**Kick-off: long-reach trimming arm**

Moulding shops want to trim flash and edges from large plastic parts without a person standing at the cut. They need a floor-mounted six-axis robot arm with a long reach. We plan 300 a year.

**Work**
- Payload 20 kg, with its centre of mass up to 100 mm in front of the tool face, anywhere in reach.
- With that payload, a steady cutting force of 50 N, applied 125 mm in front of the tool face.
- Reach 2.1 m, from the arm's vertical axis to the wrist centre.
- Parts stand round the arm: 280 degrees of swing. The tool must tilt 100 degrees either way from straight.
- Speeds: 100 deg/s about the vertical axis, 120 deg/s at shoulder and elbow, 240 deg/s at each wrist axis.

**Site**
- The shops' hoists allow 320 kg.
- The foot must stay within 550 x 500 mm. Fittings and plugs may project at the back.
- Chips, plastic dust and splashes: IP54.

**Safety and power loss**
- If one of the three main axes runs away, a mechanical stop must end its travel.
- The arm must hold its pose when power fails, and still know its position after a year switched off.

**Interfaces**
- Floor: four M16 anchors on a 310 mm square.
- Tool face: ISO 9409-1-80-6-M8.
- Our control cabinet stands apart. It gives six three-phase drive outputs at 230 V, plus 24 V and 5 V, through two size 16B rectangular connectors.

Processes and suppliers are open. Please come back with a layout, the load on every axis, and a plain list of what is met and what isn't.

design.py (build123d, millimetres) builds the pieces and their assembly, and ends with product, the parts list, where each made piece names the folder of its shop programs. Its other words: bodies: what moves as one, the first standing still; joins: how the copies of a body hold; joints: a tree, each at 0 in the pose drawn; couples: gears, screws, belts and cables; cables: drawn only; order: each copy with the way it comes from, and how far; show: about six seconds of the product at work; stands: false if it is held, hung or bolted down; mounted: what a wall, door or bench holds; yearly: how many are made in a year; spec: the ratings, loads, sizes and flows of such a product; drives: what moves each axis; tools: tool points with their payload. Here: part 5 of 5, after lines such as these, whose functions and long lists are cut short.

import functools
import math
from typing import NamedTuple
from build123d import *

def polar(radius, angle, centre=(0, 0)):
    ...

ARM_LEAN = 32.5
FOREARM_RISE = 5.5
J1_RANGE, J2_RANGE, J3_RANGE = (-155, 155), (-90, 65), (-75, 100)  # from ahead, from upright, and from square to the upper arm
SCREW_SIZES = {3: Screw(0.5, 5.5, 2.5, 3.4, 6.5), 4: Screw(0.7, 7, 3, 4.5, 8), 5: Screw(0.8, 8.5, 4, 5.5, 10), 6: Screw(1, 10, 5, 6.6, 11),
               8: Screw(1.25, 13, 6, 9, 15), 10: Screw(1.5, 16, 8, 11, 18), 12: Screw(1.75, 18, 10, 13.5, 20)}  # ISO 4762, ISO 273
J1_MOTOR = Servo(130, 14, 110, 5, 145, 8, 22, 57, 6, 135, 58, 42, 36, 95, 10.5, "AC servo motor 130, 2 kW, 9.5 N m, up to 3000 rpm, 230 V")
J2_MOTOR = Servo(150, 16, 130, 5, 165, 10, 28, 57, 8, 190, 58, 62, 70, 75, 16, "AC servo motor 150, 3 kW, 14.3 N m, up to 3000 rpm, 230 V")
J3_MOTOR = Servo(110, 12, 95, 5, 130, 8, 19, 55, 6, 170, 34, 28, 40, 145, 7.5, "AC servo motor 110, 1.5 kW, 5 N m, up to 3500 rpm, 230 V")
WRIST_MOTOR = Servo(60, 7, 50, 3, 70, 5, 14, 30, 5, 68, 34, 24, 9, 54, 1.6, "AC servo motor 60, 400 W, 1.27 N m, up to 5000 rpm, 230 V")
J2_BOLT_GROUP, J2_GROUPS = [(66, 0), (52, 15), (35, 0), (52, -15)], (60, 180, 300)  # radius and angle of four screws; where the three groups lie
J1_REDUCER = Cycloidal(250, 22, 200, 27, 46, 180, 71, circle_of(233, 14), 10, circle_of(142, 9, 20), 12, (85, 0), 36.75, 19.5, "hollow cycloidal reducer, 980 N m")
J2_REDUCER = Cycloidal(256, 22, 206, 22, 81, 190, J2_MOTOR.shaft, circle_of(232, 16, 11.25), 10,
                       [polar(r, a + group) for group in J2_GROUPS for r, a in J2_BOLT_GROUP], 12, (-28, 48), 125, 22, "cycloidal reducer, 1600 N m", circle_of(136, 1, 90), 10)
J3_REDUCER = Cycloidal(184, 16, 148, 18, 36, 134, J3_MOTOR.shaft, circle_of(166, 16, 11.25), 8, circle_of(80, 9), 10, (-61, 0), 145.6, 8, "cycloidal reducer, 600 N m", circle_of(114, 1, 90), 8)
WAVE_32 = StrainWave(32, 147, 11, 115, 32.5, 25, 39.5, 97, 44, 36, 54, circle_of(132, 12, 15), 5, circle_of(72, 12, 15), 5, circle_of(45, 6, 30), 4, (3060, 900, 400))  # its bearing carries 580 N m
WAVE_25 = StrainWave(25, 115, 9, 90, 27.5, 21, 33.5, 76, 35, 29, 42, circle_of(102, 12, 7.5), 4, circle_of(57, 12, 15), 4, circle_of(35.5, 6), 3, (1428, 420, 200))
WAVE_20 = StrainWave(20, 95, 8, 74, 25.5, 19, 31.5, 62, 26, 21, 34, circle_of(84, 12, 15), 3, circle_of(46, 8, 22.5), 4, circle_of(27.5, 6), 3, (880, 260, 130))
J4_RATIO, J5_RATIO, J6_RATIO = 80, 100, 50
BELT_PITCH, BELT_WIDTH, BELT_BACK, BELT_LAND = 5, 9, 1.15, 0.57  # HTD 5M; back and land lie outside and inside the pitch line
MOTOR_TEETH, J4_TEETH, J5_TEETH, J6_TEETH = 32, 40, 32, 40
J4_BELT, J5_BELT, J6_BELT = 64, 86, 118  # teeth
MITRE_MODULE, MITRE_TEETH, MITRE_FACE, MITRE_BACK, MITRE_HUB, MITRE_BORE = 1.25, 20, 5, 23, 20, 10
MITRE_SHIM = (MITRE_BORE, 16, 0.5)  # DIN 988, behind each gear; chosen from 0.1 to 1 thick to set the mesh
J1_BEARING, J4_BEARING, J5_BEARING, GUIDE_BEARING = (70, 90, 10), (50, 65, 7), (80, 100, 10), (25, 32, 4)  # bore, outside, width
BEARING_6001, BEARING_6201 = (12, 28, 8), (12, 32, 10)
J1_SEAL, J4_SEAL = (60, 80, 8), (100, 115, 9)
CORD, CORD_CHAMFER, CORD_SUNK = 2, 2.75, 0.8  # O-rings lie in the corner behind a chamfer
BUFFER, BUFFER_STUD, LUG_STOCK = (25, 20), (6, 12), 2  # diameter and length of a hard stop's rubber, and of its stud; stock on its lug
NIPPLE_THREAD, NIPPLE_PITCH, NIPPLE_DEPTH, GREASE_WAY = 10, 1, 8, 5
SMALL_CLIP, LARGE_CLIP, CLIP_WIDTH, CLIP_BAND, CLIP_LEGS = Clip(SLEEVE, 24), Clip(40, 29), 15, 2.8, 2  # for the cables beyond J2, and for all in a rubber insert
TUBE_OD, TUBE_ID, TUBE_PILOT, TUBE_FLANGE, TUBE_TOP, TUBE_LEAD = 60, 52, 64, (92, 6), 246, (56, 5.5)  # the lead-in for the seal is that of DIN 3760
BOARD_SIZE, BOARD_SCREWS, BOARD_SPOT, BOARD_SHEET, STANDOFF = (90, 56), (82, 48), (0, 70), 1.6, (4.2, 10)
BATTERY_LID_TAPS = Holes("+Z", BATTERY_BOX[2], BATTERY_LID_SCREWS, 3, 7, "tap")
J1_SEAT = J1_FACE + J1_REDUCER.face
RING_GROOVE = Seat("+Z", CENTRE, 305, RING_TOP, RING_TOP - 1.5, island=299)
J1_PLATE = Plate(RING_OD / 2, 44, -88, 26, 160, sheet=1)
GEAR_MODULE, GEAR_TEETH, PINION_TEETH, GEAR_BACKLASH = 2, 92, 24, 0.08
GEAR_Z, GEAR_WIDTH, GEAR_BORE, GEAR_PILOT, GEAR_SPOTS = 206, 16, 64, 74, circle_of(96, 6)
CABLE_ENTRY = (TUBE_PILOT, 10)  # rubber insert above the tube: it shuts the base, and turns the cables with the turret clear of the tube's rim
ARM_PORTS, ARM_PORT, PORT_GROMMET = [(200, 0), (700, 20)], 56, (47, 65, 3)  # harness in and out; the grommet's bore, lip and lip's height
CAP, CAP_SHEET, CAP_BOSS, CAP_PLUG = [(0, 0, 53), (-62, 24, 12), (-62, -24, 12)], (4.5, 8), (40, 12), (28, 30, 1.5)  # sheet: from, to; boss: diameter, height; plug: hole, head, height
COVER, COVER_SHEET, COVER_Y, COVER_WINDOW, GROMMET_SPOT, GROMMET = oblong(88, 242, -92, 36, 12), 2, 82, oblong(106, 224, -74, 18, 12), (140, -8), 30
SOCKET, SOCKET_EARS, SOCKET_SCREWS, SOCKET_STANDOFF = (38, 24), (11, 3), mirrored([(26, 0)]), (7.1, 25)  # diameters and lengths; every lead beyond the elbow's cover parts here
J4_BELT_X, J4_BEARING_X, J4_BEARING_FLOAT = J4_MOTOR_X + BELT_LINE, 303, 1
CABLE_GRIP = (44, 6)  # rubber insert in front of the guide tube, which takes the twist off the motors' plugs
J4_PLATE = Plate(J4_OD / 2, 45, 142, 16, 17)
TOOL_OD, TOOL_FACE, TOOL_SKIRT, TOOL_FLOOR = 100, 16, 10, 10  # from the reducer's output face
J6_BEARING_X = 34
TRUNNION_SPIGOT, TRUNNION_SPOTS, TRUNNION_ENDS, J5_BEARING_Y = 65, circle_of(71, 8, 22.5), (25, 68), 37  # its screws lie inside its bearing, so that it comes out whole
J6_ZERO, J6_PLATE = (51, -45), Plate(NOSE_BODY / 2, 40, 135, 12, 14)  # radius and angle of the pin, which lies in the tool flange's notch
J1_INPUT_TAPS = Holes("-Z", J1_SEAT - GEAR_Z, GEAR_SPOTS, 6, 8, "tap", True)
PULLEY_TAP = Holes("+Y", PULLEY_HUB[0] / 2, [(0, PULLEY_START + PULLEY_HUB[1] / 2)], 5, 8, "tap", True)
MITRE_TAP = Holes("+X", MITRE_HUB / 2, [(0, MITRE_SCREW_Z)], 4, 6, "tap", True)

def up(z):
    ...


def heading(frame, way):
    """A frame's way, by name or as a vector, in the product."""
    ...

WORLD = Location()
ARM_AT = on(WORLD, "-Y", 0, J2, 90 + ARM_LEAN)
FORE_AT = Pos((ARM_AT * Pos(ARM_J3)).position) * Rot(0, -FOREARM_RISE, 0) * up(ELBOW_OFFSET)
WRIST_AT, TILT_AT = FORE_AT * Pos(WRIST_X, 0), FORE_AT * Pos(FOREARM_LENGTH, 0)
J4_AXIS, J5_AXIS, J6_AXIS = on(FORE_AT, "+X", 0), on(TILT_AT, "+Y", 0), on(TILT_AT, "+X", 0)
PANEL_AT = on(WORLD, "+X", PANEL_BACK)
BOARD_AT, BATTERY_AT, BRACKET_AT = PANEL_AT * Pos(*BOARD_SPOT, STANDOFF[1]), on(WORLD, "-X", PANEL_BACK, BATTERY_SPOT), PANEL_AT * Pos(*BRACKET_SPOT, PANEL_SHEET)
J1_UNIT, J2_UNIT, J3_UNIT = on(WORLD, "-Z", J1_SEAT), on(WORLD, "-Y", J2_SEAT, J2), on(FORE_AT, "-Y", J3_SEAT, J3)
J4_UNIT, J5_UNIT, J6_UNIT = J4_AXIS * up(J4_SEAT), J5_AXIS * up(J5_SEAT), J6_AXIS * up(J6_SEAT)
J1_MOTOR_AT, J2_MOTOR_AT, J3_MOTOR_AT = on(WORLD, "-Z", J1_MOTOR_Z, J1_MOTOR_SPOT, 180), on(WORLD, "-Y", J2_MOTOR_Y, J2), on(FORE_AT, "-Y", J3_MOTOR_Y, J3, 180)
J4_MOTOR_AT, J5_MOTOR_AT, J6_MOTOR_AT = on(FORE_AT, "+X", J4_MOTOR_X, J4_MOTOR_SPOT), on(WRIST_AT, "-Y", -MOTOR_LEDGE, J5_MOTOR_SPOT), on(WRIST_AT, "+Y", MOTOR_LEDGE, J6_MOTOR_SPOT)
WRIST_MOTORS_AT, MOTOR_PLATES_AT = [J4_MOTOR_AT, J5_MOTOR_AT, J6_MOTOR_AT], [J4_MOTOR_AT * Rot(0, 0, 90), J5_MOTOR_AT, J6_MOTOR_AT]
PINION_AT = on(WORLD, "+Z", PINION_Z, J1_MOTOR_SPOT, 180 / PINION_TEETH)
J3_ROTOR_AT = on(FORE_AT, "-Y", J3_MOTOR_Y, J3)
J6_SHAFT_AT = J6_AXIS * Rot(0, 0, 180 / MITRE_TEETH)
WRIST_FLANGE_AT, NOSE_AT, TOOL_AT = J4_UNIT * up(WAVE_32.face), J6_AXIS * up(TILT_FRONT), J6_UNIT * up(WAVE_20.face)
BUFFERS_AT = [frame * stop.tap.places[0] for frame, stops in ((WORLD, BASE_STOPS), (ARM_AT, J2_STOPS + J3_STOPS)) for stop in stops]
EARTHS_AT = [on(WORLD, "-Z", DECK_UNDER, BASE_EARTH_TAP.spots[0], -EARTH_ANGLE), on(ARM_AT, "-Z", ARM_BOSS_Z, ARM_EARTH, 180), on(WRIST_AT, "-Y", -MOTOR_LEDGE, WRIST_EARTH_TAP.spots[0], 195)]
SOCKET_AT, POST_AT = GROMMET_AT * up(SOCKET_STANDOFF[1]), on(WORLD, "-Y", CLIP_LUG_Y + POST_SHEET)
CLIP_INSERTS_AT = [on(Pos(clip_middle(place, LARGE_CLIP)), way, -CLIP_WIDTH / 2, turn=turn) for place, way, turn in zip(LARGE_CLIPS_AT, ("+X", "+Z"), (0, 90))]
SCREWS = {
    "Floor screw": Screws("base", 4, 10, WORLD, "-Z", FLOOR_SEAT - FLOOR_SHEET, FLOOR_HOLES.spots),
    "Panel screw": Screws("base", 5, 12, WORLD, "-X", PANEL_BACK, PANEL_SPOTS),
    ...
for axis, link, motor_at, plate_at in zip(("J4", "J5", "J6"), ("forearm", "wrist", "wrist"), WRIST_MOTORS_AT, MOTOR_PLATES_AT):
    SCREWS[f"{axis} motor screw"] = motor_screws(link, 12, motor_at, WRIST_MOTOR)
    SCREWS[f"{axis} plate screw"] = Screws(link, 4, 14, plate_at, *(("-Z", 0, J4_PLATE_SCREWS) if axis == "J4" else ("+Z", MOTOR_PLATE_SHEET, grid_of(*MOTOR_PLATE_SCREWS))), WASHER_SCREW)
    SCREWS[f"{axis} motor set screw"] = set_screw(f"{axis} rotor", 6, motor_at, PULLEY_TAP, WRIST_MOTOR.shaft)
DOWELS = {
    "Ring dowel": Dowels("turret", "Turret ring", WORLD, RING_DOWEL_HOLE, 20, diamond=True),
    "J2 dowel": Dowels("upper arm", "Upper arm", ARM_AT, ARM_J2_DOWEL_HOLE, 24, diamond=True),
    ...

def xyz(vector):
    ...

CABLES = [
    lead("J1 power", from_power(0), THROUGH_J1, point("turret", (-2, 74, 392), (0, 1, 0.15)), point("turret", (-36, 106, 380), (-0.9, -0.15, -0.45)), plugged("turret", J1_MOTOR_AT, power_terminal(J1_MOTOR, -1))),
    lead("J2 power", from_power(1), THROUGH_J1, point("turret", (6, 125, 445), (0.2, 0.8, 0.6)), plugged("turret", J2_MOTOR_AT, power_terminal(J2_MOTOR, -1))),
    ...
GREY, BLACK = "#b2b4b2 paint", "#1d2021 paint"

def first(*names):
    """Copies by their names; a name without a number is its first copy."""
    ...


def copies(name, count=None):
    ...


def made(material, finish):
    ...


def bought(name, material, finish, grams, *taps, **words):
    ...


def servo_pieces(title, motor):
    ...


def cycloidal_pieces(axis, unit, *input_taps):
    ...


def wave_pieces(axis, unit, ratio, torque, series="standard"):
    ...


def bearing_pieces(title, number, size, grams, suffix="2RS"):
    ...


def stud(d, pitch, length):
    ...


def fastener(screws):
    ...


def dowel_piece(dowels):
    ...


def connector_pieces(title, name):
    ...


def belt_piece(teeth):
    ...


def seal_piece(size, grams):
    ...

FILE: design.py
MADE = {
    made("cast iron", BLACK): ["Base", "Turret ring"],
    made("ductile iron", GREY): ["Turret"],
    made("aluminium A356", GREY): ["Upper arm", "Elbow housing", "Forearm", "Wrist housing", "Wrist cover", "Tilt housing"],  # the foundry delivers them in the T6 temper
    made("steel DC01", BLACK): ["Connector panel", "Floor plate", "Harness bracket"],
    made("mild steel S235", BLACK): ["Stop dog", "Zero block", "Harness post"],
    made("mild steel S235", "blackened steel"): ["End washer"],
    made("case-hardening steel 16MnCr5", "ground steel"): ["Centre gear", "Pinion"],
    made("steel C45", "blackened steel"): ["Cable tube", "Trunnion", "Cross shaft", "J6 shaft", "Tool flange", "J2 pressure plate", "J3 pressure ring", "J5 pressure ring"],
    made("steel C45", "zinc steel"): ["Motor plate", "J4 motor plate"],
    made("aluminium 6061-T6", "aluminium"): ["Roll shaft", "Roll hub", "Guide tube", "J4 pulley", "J5 pulley", "J6 pulley", "Cover ring"],
    made("aluminium 6061-T6", "black anodised"): ["Forearm ring", "Wrist flange", "Dust disc", "Nose"],
    made("aluminium 6061-T6", "#55585a paint"): ["Elbow cap"],
    made("aluminium 5052-H32", GREY): ["Elbow cover"],
    made("aluminium 5052-H32", "aluminium"): ["Direction plate", "J4 direction plate", "J6 direction plate"],
    made("rubber NBR", "black rubber"): ["Panel gasket", "Elbow gasket", "Wrist gasket"],
    made("FR4", "green plastic"): ["Encoder board"],
}
O_RINGS = {"Tube O-ring": TUBE_PILOT, "J1 O-ring": J1_REDUCER.body, "Ring O-ring": RING_GROOVE.island + 1, "J1 motor O-ring": J1_MOTOR.pilot, "J2 motor O-ring": J2_MOTOR.pilot,
           "J2 O-ring": J2_REDUCER.body, "J3 O-ring": J3_REDUCER.body, "J3 motor O-ring": J3_MOTOR.pilot}

PIECES = {
    **{name: entry(name) for entry, names in MADE.items() for name in names},
    **servo_pieces("J1 motor", J1_MOTOR), **servo_pieces("J2 motor", J2_MOTOR), **servo_pieces("J3 motor", J3_MOTOR), **servo_pieces("Wrist motor", WRIST_MOTOR),
    **cycloidal_pieces("J1", J1_REDUCER, J1_INPUT_TAPS), **cycloidal_pieces("J2", J2_REDUCER), **cycloidal_pieces("J3", J3_REDUCER),
    **wave_pieces("J4", WAVE_32, J4_RATIO, 118), **wave_pieces("J5", WAVE_25, J5_RATIO, 87, "high-torque"), **wave_pieces("J6", WAVE_20, J6_RATIO, 25),
    **bearing_pieces("Gear bearing", 6814, J1_BEARING, 135), **bearing_pieces("Roll bearing", 6810, J4_BEARING, 52, "2RS C3"), **bearing_pieces("Trunnion bearing", 6816, J5_BEARING, 160),
    **bearing_pieces("Cross bearing", 6001, BEARING_6001, 22), **bearing_pieces("J6 bearing", 6201, BEARING_6201, 37), **bearing_pieces("Guide bearing", 6705, GUIDE_BEARING, 7),
    **connector_pieces("Power connector", "heavy-duty connector 16B, modular, 9 poles 50 A, 24 poles 10 A and earth, 400 V"), **connector_pieces("Signal connector", "heavy-duty connector 16B, 40 poles and screen, 50 V 2 A"),
    **{name: bought("hybrid bayonet connector with socket and plug, 19 poles 10 A 400 V with leading earth, and 21 screened poles for signals", "aluminium", "#a4a7a6 paint", 60) for name in ("Elbow socket", "Elbow plug")},
    "J4 belt": belt_piece(J4_BELT), "J5 belt": belt_piece(J5_BELT), "J6 belt": belt_piece(J6_BELT),
    "Motor pulley": bought(f"timing pulley HTD 5M, {MOTOR_TEETH} teeth, {BELT_WIDTH} mm belt, bore 14, keyway", "aluminium 6061", "aluminium", 70, PULLEY_TAP._replace(depth=7)),
    "Mitre gear": bought(f"mitre gear, module {MITRE_MODULE}, {MITRE_TEETH} teeth, hardened, bore {MITRE_BORE}, keyway", "hardened steel", "blackened steel", 25, MITRE_TAP._replace(depth=3.8)),
    "Tube seal": seal_piece(J1_SEAL, 39), "Roll seal": seal_piece(J4_SEAL, 60),
    **{name: {"bought": f"ORING {bore}x{CORD}"} for name, bore in O_RINGS.items()},
    "Trunnion circlip": bought("shaft circlip DIN 471 80 x 2.5, groove 76.5 x 2.65", "spring steel", "blackened spring steel", 27, flexible=True),
    "Shaft circlip": bought("shaft circlip DIN 471 12 x 1, groove 11.5 x 1.1", "spring steel", "blackened spring steel", 0.5, flexible=True),
    "Key": bought("feather key 4 x 4 x 10 with round ends", "steel C45", "bright steel", 1.2),
    "Roll key": bought("feather key 5 x 5 x 16 with round ends", "steel C45", "bright steel", 2.9),
    "Mitre key": bought("feather key 3 x 3 x 10 with round ends", "steel C45", "bright steel", 0.7),
    "Mitre shim": bought("shim ring DIN 988, {} x {} x {}".format(*MITRE_SHIM), "spring steel", "bright steel", 0.4),
    "Buffer": bought("polyurethane stop buffer {} x {}, 90 shore A, on a steel plate with a stud M{} x {}".format(*BUFFER, *BUFFER_STUD), "rubber", "black rubber", 21,
                     threads=stud(BUFFER_STUD[0], SCREW_SIZES[BUFFER_STUD[0]].pitch, BUFFER_STUD[1])),
    "Earth lug": bought("cranked ring terminal for M5 and 2.5 mm2, with its sleeve", "copper, tinned", "tin", 0.9), "Earth washer": {"bought": "DIN137 M5"},
    "Grease nipple": bought("cone grease nipple M10x1", "zinc steel", "zinc steel", 6, threads=stud(NIPPLE_THREAD, NIPPLE_PITCH, 5.5)),
    "Harness clip": bought(f"rubber-lined cable clamp for a bundle of {SMALL_CLIP.bore} mm, long leg", "zinc steel", "black rubber", 22),
    "Large harness clip": bought(f"rubber-lined cable clamp for a bundle of {LARGE_CLIP.bore} mm", "zinc steel", "black rubber", 30),
    "Clip insert": bought(f"split rubber insert for a {LARGE_CLIP.bore} mm cable clamp, {CLIP_WIDTH} long, fourteen cables of 3.6 to 10 mm", "rubber", "black rubber", 17),
    "Tube bush": bought(f"plastic cable protection bush for a {TUBE_ID} mm bore", "PA6", "black plastic", 12),
    "Cable entry": bought("split rubber sealing insert for a {} mm bore, {} long, fourteen cables of 3.6 to 10 mm".format(*CABLE_ENTRY), "rubber", "black rubber", 35),
    "Port grommet": bought(f"open rubber grommet for a {ARM_PORT} mm hole, bore {PORT_GROMMET[0]}", "rubber", "black rubber", 18, flexible=True),
    "Grommet": bought(f"split rubber cable entry for a {GROMMET} mm hole, {COVER_SHEET} mm panel, seven cables of 3.6 to 6 mm", "rubber", "black rubber", 6, flexible=True),
    "Cable grip": bought("split rubber sealing insert for a {} mm bore, {} long, five cables of 3.6 to 6 mm".format(*CABLE_GRIP), "rubber", "black rubber", 10),
    "Cap plug": bought(f"rubber hole plug for a {CAP_PLUG[0]} mm hole", "rubber", "black rubber", 3),
    "Battery": bought("lithium thionyl chloride battery, size AA, 3.6 V 2.6 Ah, not rechargeable, with leads and plug", "steel", "black plastic", 18),
    "Battery box": bought("panel box for one AA cell, with a sealed neck, IP65", "ABS", "black plastic", 35, BATTERY_LID_TAPS), "Battery lid": bought("lid with seal for the panel box", "ABS", "black plastic", 8),
    "Standoff": {"bought": f"STANDOFF M3x{STANDOFF[1]}"}, "Socket standoff": {"bought": f"STANDOFF M4x{SOCKET_STANDOFF[1]}"},
    **{name: dowel_piece(dowels) for name, dowels in DOWELS.items()},
    **{name: fastener(screws) for name, screws in SCREWS.items()},
}


def servo_case(title, copy=1):
    return [f"{title} {part}-{copy}" for part in ("stator", "brake", "encoder")]


def numbered(name, *numbers):
    return [f"{name}-{k}" for k in numbers]


ON_BASE, ON_ARM = (1, 2), (3, 4, 5, 6)  # the copies of the buffer
J2_PRESSURE_PLATES = copies("J2 pressure plate", len(J2_GROUPS))

BODIES = {
    "base": first("Base", "Floor plate", "Connector panel", "Panel gasket", "Power connector", "Power connector hood", "Signal connector", "Signal connector hood", *copies("Standoff", 4),
                  "Encoder board", "Battery box", "Battery", "Battery lid", "Harness bracket", "Large harness clip", "Clip insert", "Cable tube", "Tube O-ring", "Tube bush", "Earth lug", "Earth washer", "Grease nipple", *numbered("Buffer", *ON_BASE), "J1 reducer output"),
    "turret": first("Turret", "Turret ring", "J1 reducer case", "J1 O-ring", "Ring O-ring", "Direction plate", "Gear bearing outer ring", "Tube seal", *servo_case("J1 motor"), "J1 motor O-ring", "J2 motor O-ring",
                    "Stop dog", "Cable entry", "Large harness clip-2", "Clip insert-2", "Harness post", "Harness clip", "J2 reducer case", "J2 O-ring", *servo_case("J2 motor")),
    "J1 gear": first("Centre gear", "J1 reducer input", "Gear bearing inner ring"),
    "J1 rotor": first("J1 motor rotor", "Pinion", "End washer"),
    "upper arm": first("Upper arm", "J2 reducer output", "J3 reducer output", "Elbow cap", "Cap plug", *numbered("Buffer", *ON_ARM), *J2_PRESSURE_PLATES, "J3 pressure ring",
                       "Grease nipple-2", "Grease nipple-3", "Harness clip-2", "Harness clip-3", *copies("Port grommet", 2), "Earth lug-2", "Earth washer-2"),
    "J2 rotor": first("J2 motor rotor", "J2 reducer input"),
    "forearm": first("Elbow housing", "J3 reducer case", "J3 O-ring", *servo_case("J3 motor"), "J3 motor O-ring", "Elbow cover", "Elbow gasket", "Grommet", *copies("Socket standoff", 2), "Elbow socket", "Elbow plug",
                     "Harness clip-4", "Forearm", *servo_case("Wrist motor"), "J4 motor plate", "J4 belt", "Roll bearing outer ring", "J4 reducer case", "Forearm ring", "J4 direction plate", "Roll seal", "Zero block"),
    "J3 rotor": first("J3 motor rotor", "J3 reducer input"),
    "J4 shaft": first("Roll shaft", "Roll hub", "J4 pulley", *copies("Roll key", 2), "Roll bearing inner ring", "Guide bearing outer ring", "J4 reducer input"),
    "J4 rotor": first("Wrist motor rotor", "Motor pulley"),
    "wrist": first("Wrist housing", "Wrist flange", "J4 reducer output", "Guide tube", "Guide bearing inner ring", "Cable grip", *copies("Wrist cover", 2), *copies("Wrist gasket", 2), "J5 reducer case", "Trunnion bearing outer ring",
                   *servo_case("Wrist motor", 2), *servo_case("Wrist motor", 3), *copies("Motor plate", 2), "J5 belt", "J6 belt", "Cover ring", "Earth lug-3", "Earth washer-3"),
    "J5 input": first("J5 reducer input", "J5 pulley"),
    "J5 rotor": ["Wrist motor rotor-2", "Motor pulley-2"],
    "tilt": first("Tilt housing", "J5 reducer output", "Dust disc", "Trunnion", "Trunnion bearing inner ring", "Trunnion circlip", *copies("Cross bearing outer ring", 2), "J6 bearing outer ring", "Nose", "J6 direction plate",
                  "J6 reducer case", "J5 pressure ring"),
    "cross shaft": first("Cross shaft", *copies("Cross bearing inner ring", 2), "Key", "J6 pulley", "Shaft circlip", "Mitre gear", "Mitre shim", "Mitre key"),
    "J6 rotor": ["Wrist motor rotor-3", "Motor pulley-3"],
    "J6 shaft": first("J6 shaft", "J6 reducer input", "J6 bearing inner ring", "Shaft circlip-2", "Mitre gear-2", "Mitre shim-2", "Mitre key-2"),
    "flange": first("Tool flange", "J6 reducer output"),
}
for name, fasteners in (SCREWS | DOWELS).items():
    BODIES[fasteners.body] += copies(name)


def hinge(name, carrier, moves, place, *ends):
    return {"name": name, "type": "hinge", "on": carrier, "moves": moves, "at": xyz(place.position), "axis": xyz(heading(place, "+Z")), **({"range": list(ends)} if ends else {})}


def shaft(body, carrier, place):
    return hinge(body, carrier, body, place)


def reducer(follower, axis, ratio, driver):
    return {"follows": follower, "drive": axis, "ratio": ratio, "between": first(f"{axis} reducer input", f"{axis} reducer {driver}"), "unit": True}


def drive(axis, motor, copy, rated, peak, speed, **words):
    return {"joint": axis, "by": [f"{motor} motor stator-{copy}", f"{motor} motor rotor-{copy}"], "rated": rated, "peak": peak, "speed": speed, "brake": True, **words}


def put(names, frame=None, way="+Z", travel=40):
    names = [name if name[0] == "@" else first(name)[0] for name in ([names] if isinstance(names, str) else names)]
    return {"put": names, **({"from": xyz(heading(frame, way)), "travel": travel} if frame is not None else {})}


def slip(names, frame, *moves):
    """A way in of several straight moves, from the place outward."""
    return {**put(names), "path": [xyz(heading(frame, move)) for move in moves]}


def group(name, *steps):
    return {"group": name, "steps": list(steps)}


def screw(name, travel=None):
    screws = SCREWS[name]
    return put(copies(name), screws.frame, screws.way, travel or screws.length + 25)


def dowel(name):
    return put(copies(name), DOWELS[name].frame, DOWELS[name].holes.way, 60)


def earth(copy, name, travel):
    return [*[put(f"Earth {part}-{copy}", EARTHS_AT[copy - 1], travel=travel) for part in ("lug", "washer")], screw(name, travel)]


def large_clip(copy):
    return group(f"large clip {copy}", put(f"Large harness clip-{copy}"), put(f"Clip insert-{copy}", CLIP_INSERTS_AT[copy - 1], travel=20))


def unit(axis):
    return [f"{axis} reducer {part}" for part in ("case", "output", "input")]


def servo(title, copy=1):
    return servo_case(title, copy) + [f"{title} rotor-{copy}"]


def rings(title, copy=1):
    return [f"{title} {ring} ring-{copy}" for ring in ("inner", "outer")]


def wrist_drive(axis, copy, plate):
    place = WRIST_MOTORS_AT[copy - 1]
    return group(f"{axis} drive", put(servo("Wrist motor", copy)), put(plate, place), screw(f"{axis} motor screw", 130), put(f"Motor pulley-{copy}", place), screw(f"{axis} motor set screw"))


def main_drive(axis, place):
    return group(f"{axis} drive", put(servo(f"{axis} motor")), put(f"{axis} motor O-ring", place, travel=70), put(f"{axis} reducer input", place, travel=70), screw(f"{axis} gear screw", 120))


def buffers(numbers):
    return [put(f"Buffer-{k}", BUFFERS_AT[k - 1], travel=20) for k in numbers]


def stick(name, frame, plate):
    return put(name, frame, (*polar(1, plate.middle), 0))


def wound(belt):
    # The belts are endless, and are fitted in the open: each is laid round its motor's pulley and slipped over the driven one, which has no flange; then the motor is slid tight
    return {**put(belt), "in_place": "wound"}


ORDER = [
    put("Base"), *buffers(ON_BASE), put("Grease nipple", WORLD, "+X", 60),
    group("turret casting", put("Turret"), put("Cable entry", WORLD, "-Z", 80), put("Tube seal", WORLD, "-Z", 60)),
    group("turret ring", put("Turret ring"), dowel("Ring dowel")),
    group("turret", put(unit("J1")), put("Centre gear", WORLD), screw("Gear screw"), put(rings("Gear bearing"), WORLD), put("J1 O-ring", WORLD, travel=80), put("@turret ring", WORLD, travel=110), screw("J1 case screw"),
          put("Ring O-ring", WORLD, travel=50), put("@turret casting", WORLD, travel=60), screw("Ring screw"), stick("Direction plate", WORLD, J1_PLATE)),
    put("@turret", WORLD, travel=80), screw("J1 output screw", 130), put("Tube O-ring", WORLD, "-Z", 120), put("Cable tube", WORLD, "-Z", 260), screw("Tube screw", 120), put("Tube bush", WORLD, "-Z", 120),
    *earth(1, "Earth screw", 120),
    put("Stop dog", WORLD, "+X", 60), screw("Dog screw"), screw("J1 grease plug"), screw("J2 grease plug"),
    group("J1 drive", put(servo("J1 motor")), put("J1 motor O-ring", WORLD, "-Z", 70), put("Pinion", WORLD, "-Z", 70), put("End washer", WORLD, "-Z"), screw("Pinion screw")),
    put("@J1 drive", WORLD, travel=350), screw("J1 motor screw", 300),
    put("J2 O-ring", J2_UNIT, travel=80), put(["J2 reducer case", "J2 reducer output"], J2_UNIT, travel=170), screw("J2 case screw", 100),
    main_drive("J2", J2_MOTOR_AT), put("@J2 drive", WORLD, "+Y", 280), screw("J2 motor screw", 320),
    put("Harness post", WORLD, "+Y", 220), screw("Post screw", 220), put("Harness clip", WORLD, "+Y", 220), screw("Post clip screw", 220), large_clip(2), put("@large clip 2", WORLD, "+Y", 220), screw("Turret clip screw", 220),
    group("upper arm", put("Upper arm"), *buffers(ON_ARM), put(["Grease nipple-2", "Grease nipple-3"], ARM_AT, travel=110), put(copies("Port grommet", 2), ARM_AT, "-Z"),
          put(["Harness clip-2", "Harness clip-3"], ARM_AT, "-Z"), screw("Arm clip screw", 60), *earth(2, "Arm earth screw", 40), dowel("J2 dowel"), dowel("J3 dowel")),
    put("@upper arm", ARM_AT, travel=140), put(J2_PRESSURE_PLATES, ARM_AT, travel=110), screw("J2 output screw", 140),
    main_drive("J3", J3_ROTOR_AT),
    group("elbow", put("Elbow housing"), put("J3 O-ring", J3_UNIT), put(["J3 reducer case", "J3 reducer output"], J3_UNIT, travel=100), screw("J3 case screw"), put("@J3 drive", FORE_AT, "+Y", 200), screw("J3 motor screw", 290),
          screw("J3 grease plug", 80), put("Harness clip-4", FORE_AT, "+Y"), screw("Elbow clip screw"), dowel("Forearm dowel"), dowel("Forearm diamond pin")),
    put("@elbow", FORE_AT, "+Y", 60), put("J3 pressure ring", ARM_AT, travel=80), screw("J3 output screw", 110), put("Elbow cap", ARM_AT, travel=60), screw("Cap screw", 50), put("Cap plug", ARM_AT),
    group("roll shaft", put("Roll shaft"), put(copies("Roll key", 2), J4_AXIS, "+X", 20), put(rings("Guide bearing"), J4_AXIS, "-Z")),
    group("roll drive", put(unit("J4")), put("Roll hub", J4_AXIS, "-Z"), screw("Roll hub screw"), put("@roll shaft", J4_AXIS, "-Z"), screw("Roll hub set screw")),
    group("wrist flange", put("Wrist flange"), put("Guide tube", J4_AXIS, "-Z"), put("Cable grip", J4_AXIS), dowel("Wrist dowel")),
    wrist_drive("J4", 1, "J4 motor plate"),
    group("roll pulley", put("J4 pulley"), put(rings("Roll bearing"), J4_AXIS)),
    group("forearm", put("Forearm"), put("@roll drive", J4_AXIS, travel=550), put("Forearm ring", J4_AXIS, travel=50), screw("J4 case screw"), put("Roll seal", J4_AXIS), stick("J4 direction plate", J4_AXIS, J4_PLATE),
          put("@wrist flange", J4_AXIS, travel=600), screw("J4 output screw"), dowel("Zero block dowel"), dowel("Zero block diamond pin"), put("Zero block", FORE_AT, "-Y"), screw("Zero block screw"),
          put("@roll pulley", J4_AXIS, "-Z", 70), screw("J4 pulley set screw", 70), put("@J4 drive", J4_AXIS, "-Z"), wound("J4 belt"), screw("J4 plate screw", 140), screw("Belt port plug")),
    put("@forearm", J4_AXIS, travel=160), screw("Forearm screw", 100), put("Wrist housing", J4_AXIS),
    slip(numbered("Wrist screw", 1, 2, 3), WRIST_AT, (30, 0, 0), (0, 0, 30)), slip(numbered("Wrist screw", 4, 5, 6), WRIST_AT, (30, 0, 0), (0, 0, -30)),
    *earth(3, "Wrist earth screw", 40), put(unit("J5"), J5_AXIS, "-Z", 80), put("Cover ring", J5_AXIS, "-Z"), screw("J5 case screw", 50), put("J5 pulley", J5_AXIS, "-Z"), screw("J5 pulley screw"),
    group("tilt housing", put("Tilt housing"), put("Dust disc", J5_AXIS, "-Z"), screw("Mitre grease plug"), dowel("Nose dowel")),
    slip("@tilt housing", TILT_AT, (0, 3, 0), (140, 0, 0)), put("J5 pressure ring", J5_AXIS, travel=100), screw("J5 output screw", 120),
    group("cross shaft", put("Cross shaft"), put("Mitre shim", J5_AXIS, "-Z"), put("Mitre key", J5_AXIS, "+X", 20), put("Mitre gear", J5_AXIS, "-Z"), screw("Cross gear set screw"), put(rings("Cross bearing"), J5_AXIS, travel=70),
          put("Trunnion", J5_AXIS, travel=70), put(rings("Cross bearing", 2), J5_AXIS), put(rings("Trunnion bearing"), J5_AXIS, travel=50), put("Trunnion circlip", J5_AXIS)),
    put("@cross shaft", J5_AXIS, travel=90), screw("Trunnion screw", 60), put("Key", J5_AXIS, "+X", 20), put("J6 pulley", J5_AXIS), put("Shaft circlip", J5_AXIS),
    put("Nose", J6_AXIS), screw("Nose screw"), stick("J6 direction plate", J6_AXIS, J6_PLATE),
    group("J6 gearing", put(unit("J6")), put("J6 shaft", J6_AXIS, "-Z"), screw("J6 shaft screw"), put(rings("J6 bearing"), J6_AXIS, "-Z"), put("Shaft circlip-2", J6_AXIS, "-Z"), put("Mitre shim-2", J6_AXIS, "-Z"),
          put("Mitre key-2", J6_SHAFT_AT, "+X", 20), put("Mitre gear-2", J6_AXIS, "-Z"), screw("J6 gear set screw")),
    put("@J6 gearing", J6_AXIS, travel=150), screw("J6 case screw"), put("Tool flange", J6_AXIS), screw("J6 output screw"),
    wrist_drive("J5", 2, "Motor plate-1"), put("@J5 drive", J5_AXIS, "-Z", 170), wound("J5 belt"), screw("J5 plate screw"),
    wrist_drive("J6", 3, "Motor plate-2"), put("@J6 drive", J5_AXIS, travel=170), wound("J6 belt"), screw("J6 plate screw"),
    put("Wrist gasket", J5_AXIS, "-Z"), put("Wrist cover", J5_AXIS, "-Z"), screw("Near cover screw"), screw("Near port screw"),
    put("Wrist gasket-2", J5_AXIS), put("Wrist cover-2", J5_AXIS), screw("Far cover screw"), screw("Far port screw"),
    group("elbow cover", put("Elbow cover"), put(copies("Socket standoff", 2), FORE_AT, "+Y"), put("Grommet", FORE_AT, "+Y"), put(["Elbow socket", "Elbow plug"], SOCKET_AT), screw("Socket screw", 60)),
    put("Elbow gasket", FORE_AT, "+Y"), put("@elbow cover", FORE_AT, "+Y", 70), screw("Elbow cover screw"),
    large_clip(1),
    group("panel", put("Connector panel"), put(copies("Standoff", 4), PANEL_AT, "-Z"), put("Encoder board", PANEL_AT), screw("Board screw"), put("Battery box", BATTERY_AT), screw("Battery screw"),
          put("Harness bracket", PANEL_AT), screw("Bracket screw"), put("@large clip 1", WORLD, "-Z"), screw("Base clip screw"),
          put(["Power connector", "Power connector hood"], PANEL_AT, "-Z"), put(["Signal connector", "Signal connector hood"], PANEL_AT, "-Z"), screw("Connector screw", 140)),
    put("Panel gasket", PANEL_AT, "-Z"), put("@panel", PANEL_AT, "-Z", 150), screw("Panel screw", 140), put("Floor plate", WORLD, "-Z"), screw("Floor screw"),
    put("Battery", BATTERY_AT), put("Battery lid", BATTERY_AT), screw("Battery lid screw"),
]

J3_DRAWN = FOREARM_RISE - ARM_LEAN  # from square to the upper arm

product = {
    "name": "Six-axis long-reach trimming arm",
    "yearly": 300,
    "pieces": PIECES,
    "bodies": BODIES,
    "joins": [[*first(a, b), kind] for a, b, kind in [
        *[(standoff, "Connector panel", "press") for standoff in copies("Standoff", 4)], *[(standoff, "Elbow cover", "press") for standoff in copies("Socket standoff", 2)],
        *[(copy, dowels.piece, "press") for name, dowels in DOWELS.items() for copy in copies(name)], *[(f"Clip insert-{k}", f"Large harness clip-{k}", "clamp") for k in (1, 2)],
        ("Direction plate", "Turret ring", "glue"), ("J4 direction plate", "Forearm ring", "glue"), ("J6 direction plate", "Nose", "glue"), ("Guide tube", "Wrist flange", "glue"),
        ("Tube seal", "Turret", "press"), ("Roll seal", "Forearm ring", "press"), ("Cap plug", "Elbow cap", "press"), ("Tube bush", "Cable tube", "press"), ("Cable entry", "Turret", "press"),
        ("Cable grip", "Wrist flange", "press"), ("Grommet", "Elbow cover", "press"), *[(grommet, "Upper arm", "press") for grommet in copies("Port grommet", 2)],
        ("Gear bearing inner ring", "Centre gear", "press"), ("Roll bearing inner ring", "J4 pulley", "press"), ("Guide bearing outer ring", "Roll shaft", "press"), ("Trunnion bearing inner ring", "Trunnion", "press"),
        *[(ring, "Cross shaft", "press") for ring in copies("Cross bearing inner ring", 2)], ("J6 bearing inner ring", "J6 shaft", "press")]],
    "joints": [
        hinge("J1", "base", "turret", up(J1_SEAT), *J1_RANGE),
        hinge("J2", "turret", "upper arm", J2_UNIT, *[end - ARM_LEAN for end in J2_RANGE]),
        hinge("J3", "upper arm", "forearm", J3_UNIT, *[end - J3_DRAWN for end in J3_RANGE]),
        hinge("J4", "forearm", "wrist", J4_UNIT, -180, 180),
        hinge("J5", "wrist", "tilt", J5_AXIS, -115, 115),
        hinge("J6", "tilt", "flange", J6_UNIT, -360, 360),
        shaft("J1 gear", "turret", up(GEAR_Z)), shaft("J1 rotor", "turret", PINION_AT), shaft("J2 rotor", "turret", J2_MOTOR_AT), shaft("J3 rotor", "forearm", J3_MOTOR_AT),
        shaft("J4 shaft", "forearm", J4_AXIS * up(J4_BEARING_X)), shaft("J4 rotor", "forearm", J4_MOTOR_AT), shaft("J5 input", "wrist", J5_UNIT), shaft("J5 rotor", "wrist", J5_MOTOR_AT),
        shaft("J6 shaft", "tilt", J6_AXIS * up(J6_BEARING_X)), shaft("cross shaft", "tilt", J5_AXIS * up(J5_BEARING_Y)), shaft("J6 rotor", "wrist", J6_MOTOR_AT),
    ],
    "couples": [
        reducer("J1 gear", "J1", -J1_REDUCER.ratio, "output"), reducer("J2 rotor", "J2", J2_REDUCER.ratio, "output"), reducer("J3 rotor", "J3", -J3_REDUCER.ratio, "output"),
        reducer("J4 shaft", "J4", -J4_RATIO, "output"), reducer("J5 input", "J5", -J5_RATIO, "output"), reducer("J6 shaft", "J6", -J6_RATIO, "output"),
        {"follows": "J1 rotor", "drive": "J1 gear", "ratio": -GEAR_TEETH / PINION_TEETH, "between": first("Pinion", "Centre gear")},
        {"follows": "cross shaft", "drive": "J6 shaft", "ratio": -1, "between": copies("Mitre gear", 2)},
        {"follows": "J4 rotor", "drive": "J4 shaft", "between": first("Motor pulley", "J4 pulley"), "belt": "J4 belt-1"},
        {"follows": "J5 rotor", "drive": "J5 input", "between": first("Motor pulley-2", "J5 pulley"), "belt": "J5 belt-1"},
        {"follows": "J6 rotor", "drive": "cross shaft", "between": first("Motor pulley-3", "J6 pulley"), "belt": "J6 belt-1"},
    ],
    # Each rating is the lower of the reducer's own and of motor x ratio x efficiency (0.8 for J1, 0.85 for J2 and J3, 0.65 in the wrist)
    "drives": [drive("J1", "J1", 1, 980, 2450, 110), drive("J2", "J2", 1, 1500, 4000, 144), drive("J3", "J3", 1, 600, 1500, 134),
               drive("J4", "Wrist", 1, 82, 247, 273), drive("J5", "Wrist", 2, 82, 204, 300), drive("J6", "Wrist", 3, 25, 56, 336, **{"with": "J5"})],
    # Load chart, set by J4 and J5: 20 kg with its centre of mass up to 100 mm from the tool face, 17 kg at 150 mm. That asks 59 N m of their 82, and leaves 75 N for a cut 0.3 m from the axis.
    # At long reach the controller keeps J2 under 2300 N m for the J1 bearing, and the forearm under 1.5 g for that of J4; the peaks are for emergency stops
    "tools": [{"on": "Tool flange-1", "at": xyz((TOOL_AT * up(TOOL_FACE)).position), "payload_kg": 20}],
    # Rails, all from the cabinet, whose two-channel stop circuit cuts the drives and lets the brakes fall:
    #   230 V three-phase from six servo drives, by the power connector: J1 10 A (30 peak), J2 14 A (42) and J3 6 A (18) on its 50 A poles, J4 to J6 2.8 A (8.4) each on its 10 A poles.
    #   24 V 4 A from six brake outputs, by the power connector: J1 to J3 0.9 A, J4 to J6 0.3 A each, on two cores of each motor's power cable.
    #   5 V 1 A by the signal connector and the encoder board: six encoders of 0.15 A, each with an RS-485 pair, by which it reports its winding's temperature too.
    #   3.6 V 0.15 mA from the battery, by the board's diode and resistor and the encoder cables: keeps the turn counts while the cabinet is off. It is changed with the cabinet on, under its own lid.
    #   Earth: from the power connector to a screw of its own in the base, in the upper arm and in the wrist, on 2.5 mm2, and by the power cables to each motor's frame.
    #   Power cables: J1 and J2 4 x 2.5 + 2 x 0.5 mm2, J3 4 x 1.5 + 2 x 0.5, J4 to J6 4 x 0.5 + 2 x 0.25, each with earth and a screen that ends on the connector's frame.
    #   Encoder cables: three screened pairs; the board leads their screens to the panel and to the signal connector.
    #   The leads of J4 to J6 and the wrist's earth part at the socket behind the elbow's cover.
    "cables": CABLES,
    "order": ORDER,
    "show": [
        {"move": {"J1": -55, "J2": -62, "J3": 20, "J4": 0, "J5": 55, "J6": 0}, "seconds": 1.4},
        {"move": {"J1": -15, "J2": -48, "J3": 3, "J4": 25, "J5": 50, "J6": 90}, "seconds": 0.9},
        {"move": {"J1": 35, "J2": -62, "J3": 20, "J4": 60, "J5": 65, "J6": 180}, "seconds": 1},
        {"move": {"J1": 20, "J2": -84, "J3": 52, "J4": -70, "J5": 80, "J6": -60}, "seconds": 1.3},
        {"move": {"J1": 0, "J2": 0, "J3": 0, "J4": 0, "J5": 0, "J6": 0}, "seconds": 1.4},
    ],
    "stands": False,
    "mounted": ["Base-1"],
    "spec": {"grams": 250000, "volts": 230, "ip": 54, "mates": [["Tool flange-1", "PCD 80"]]},
}
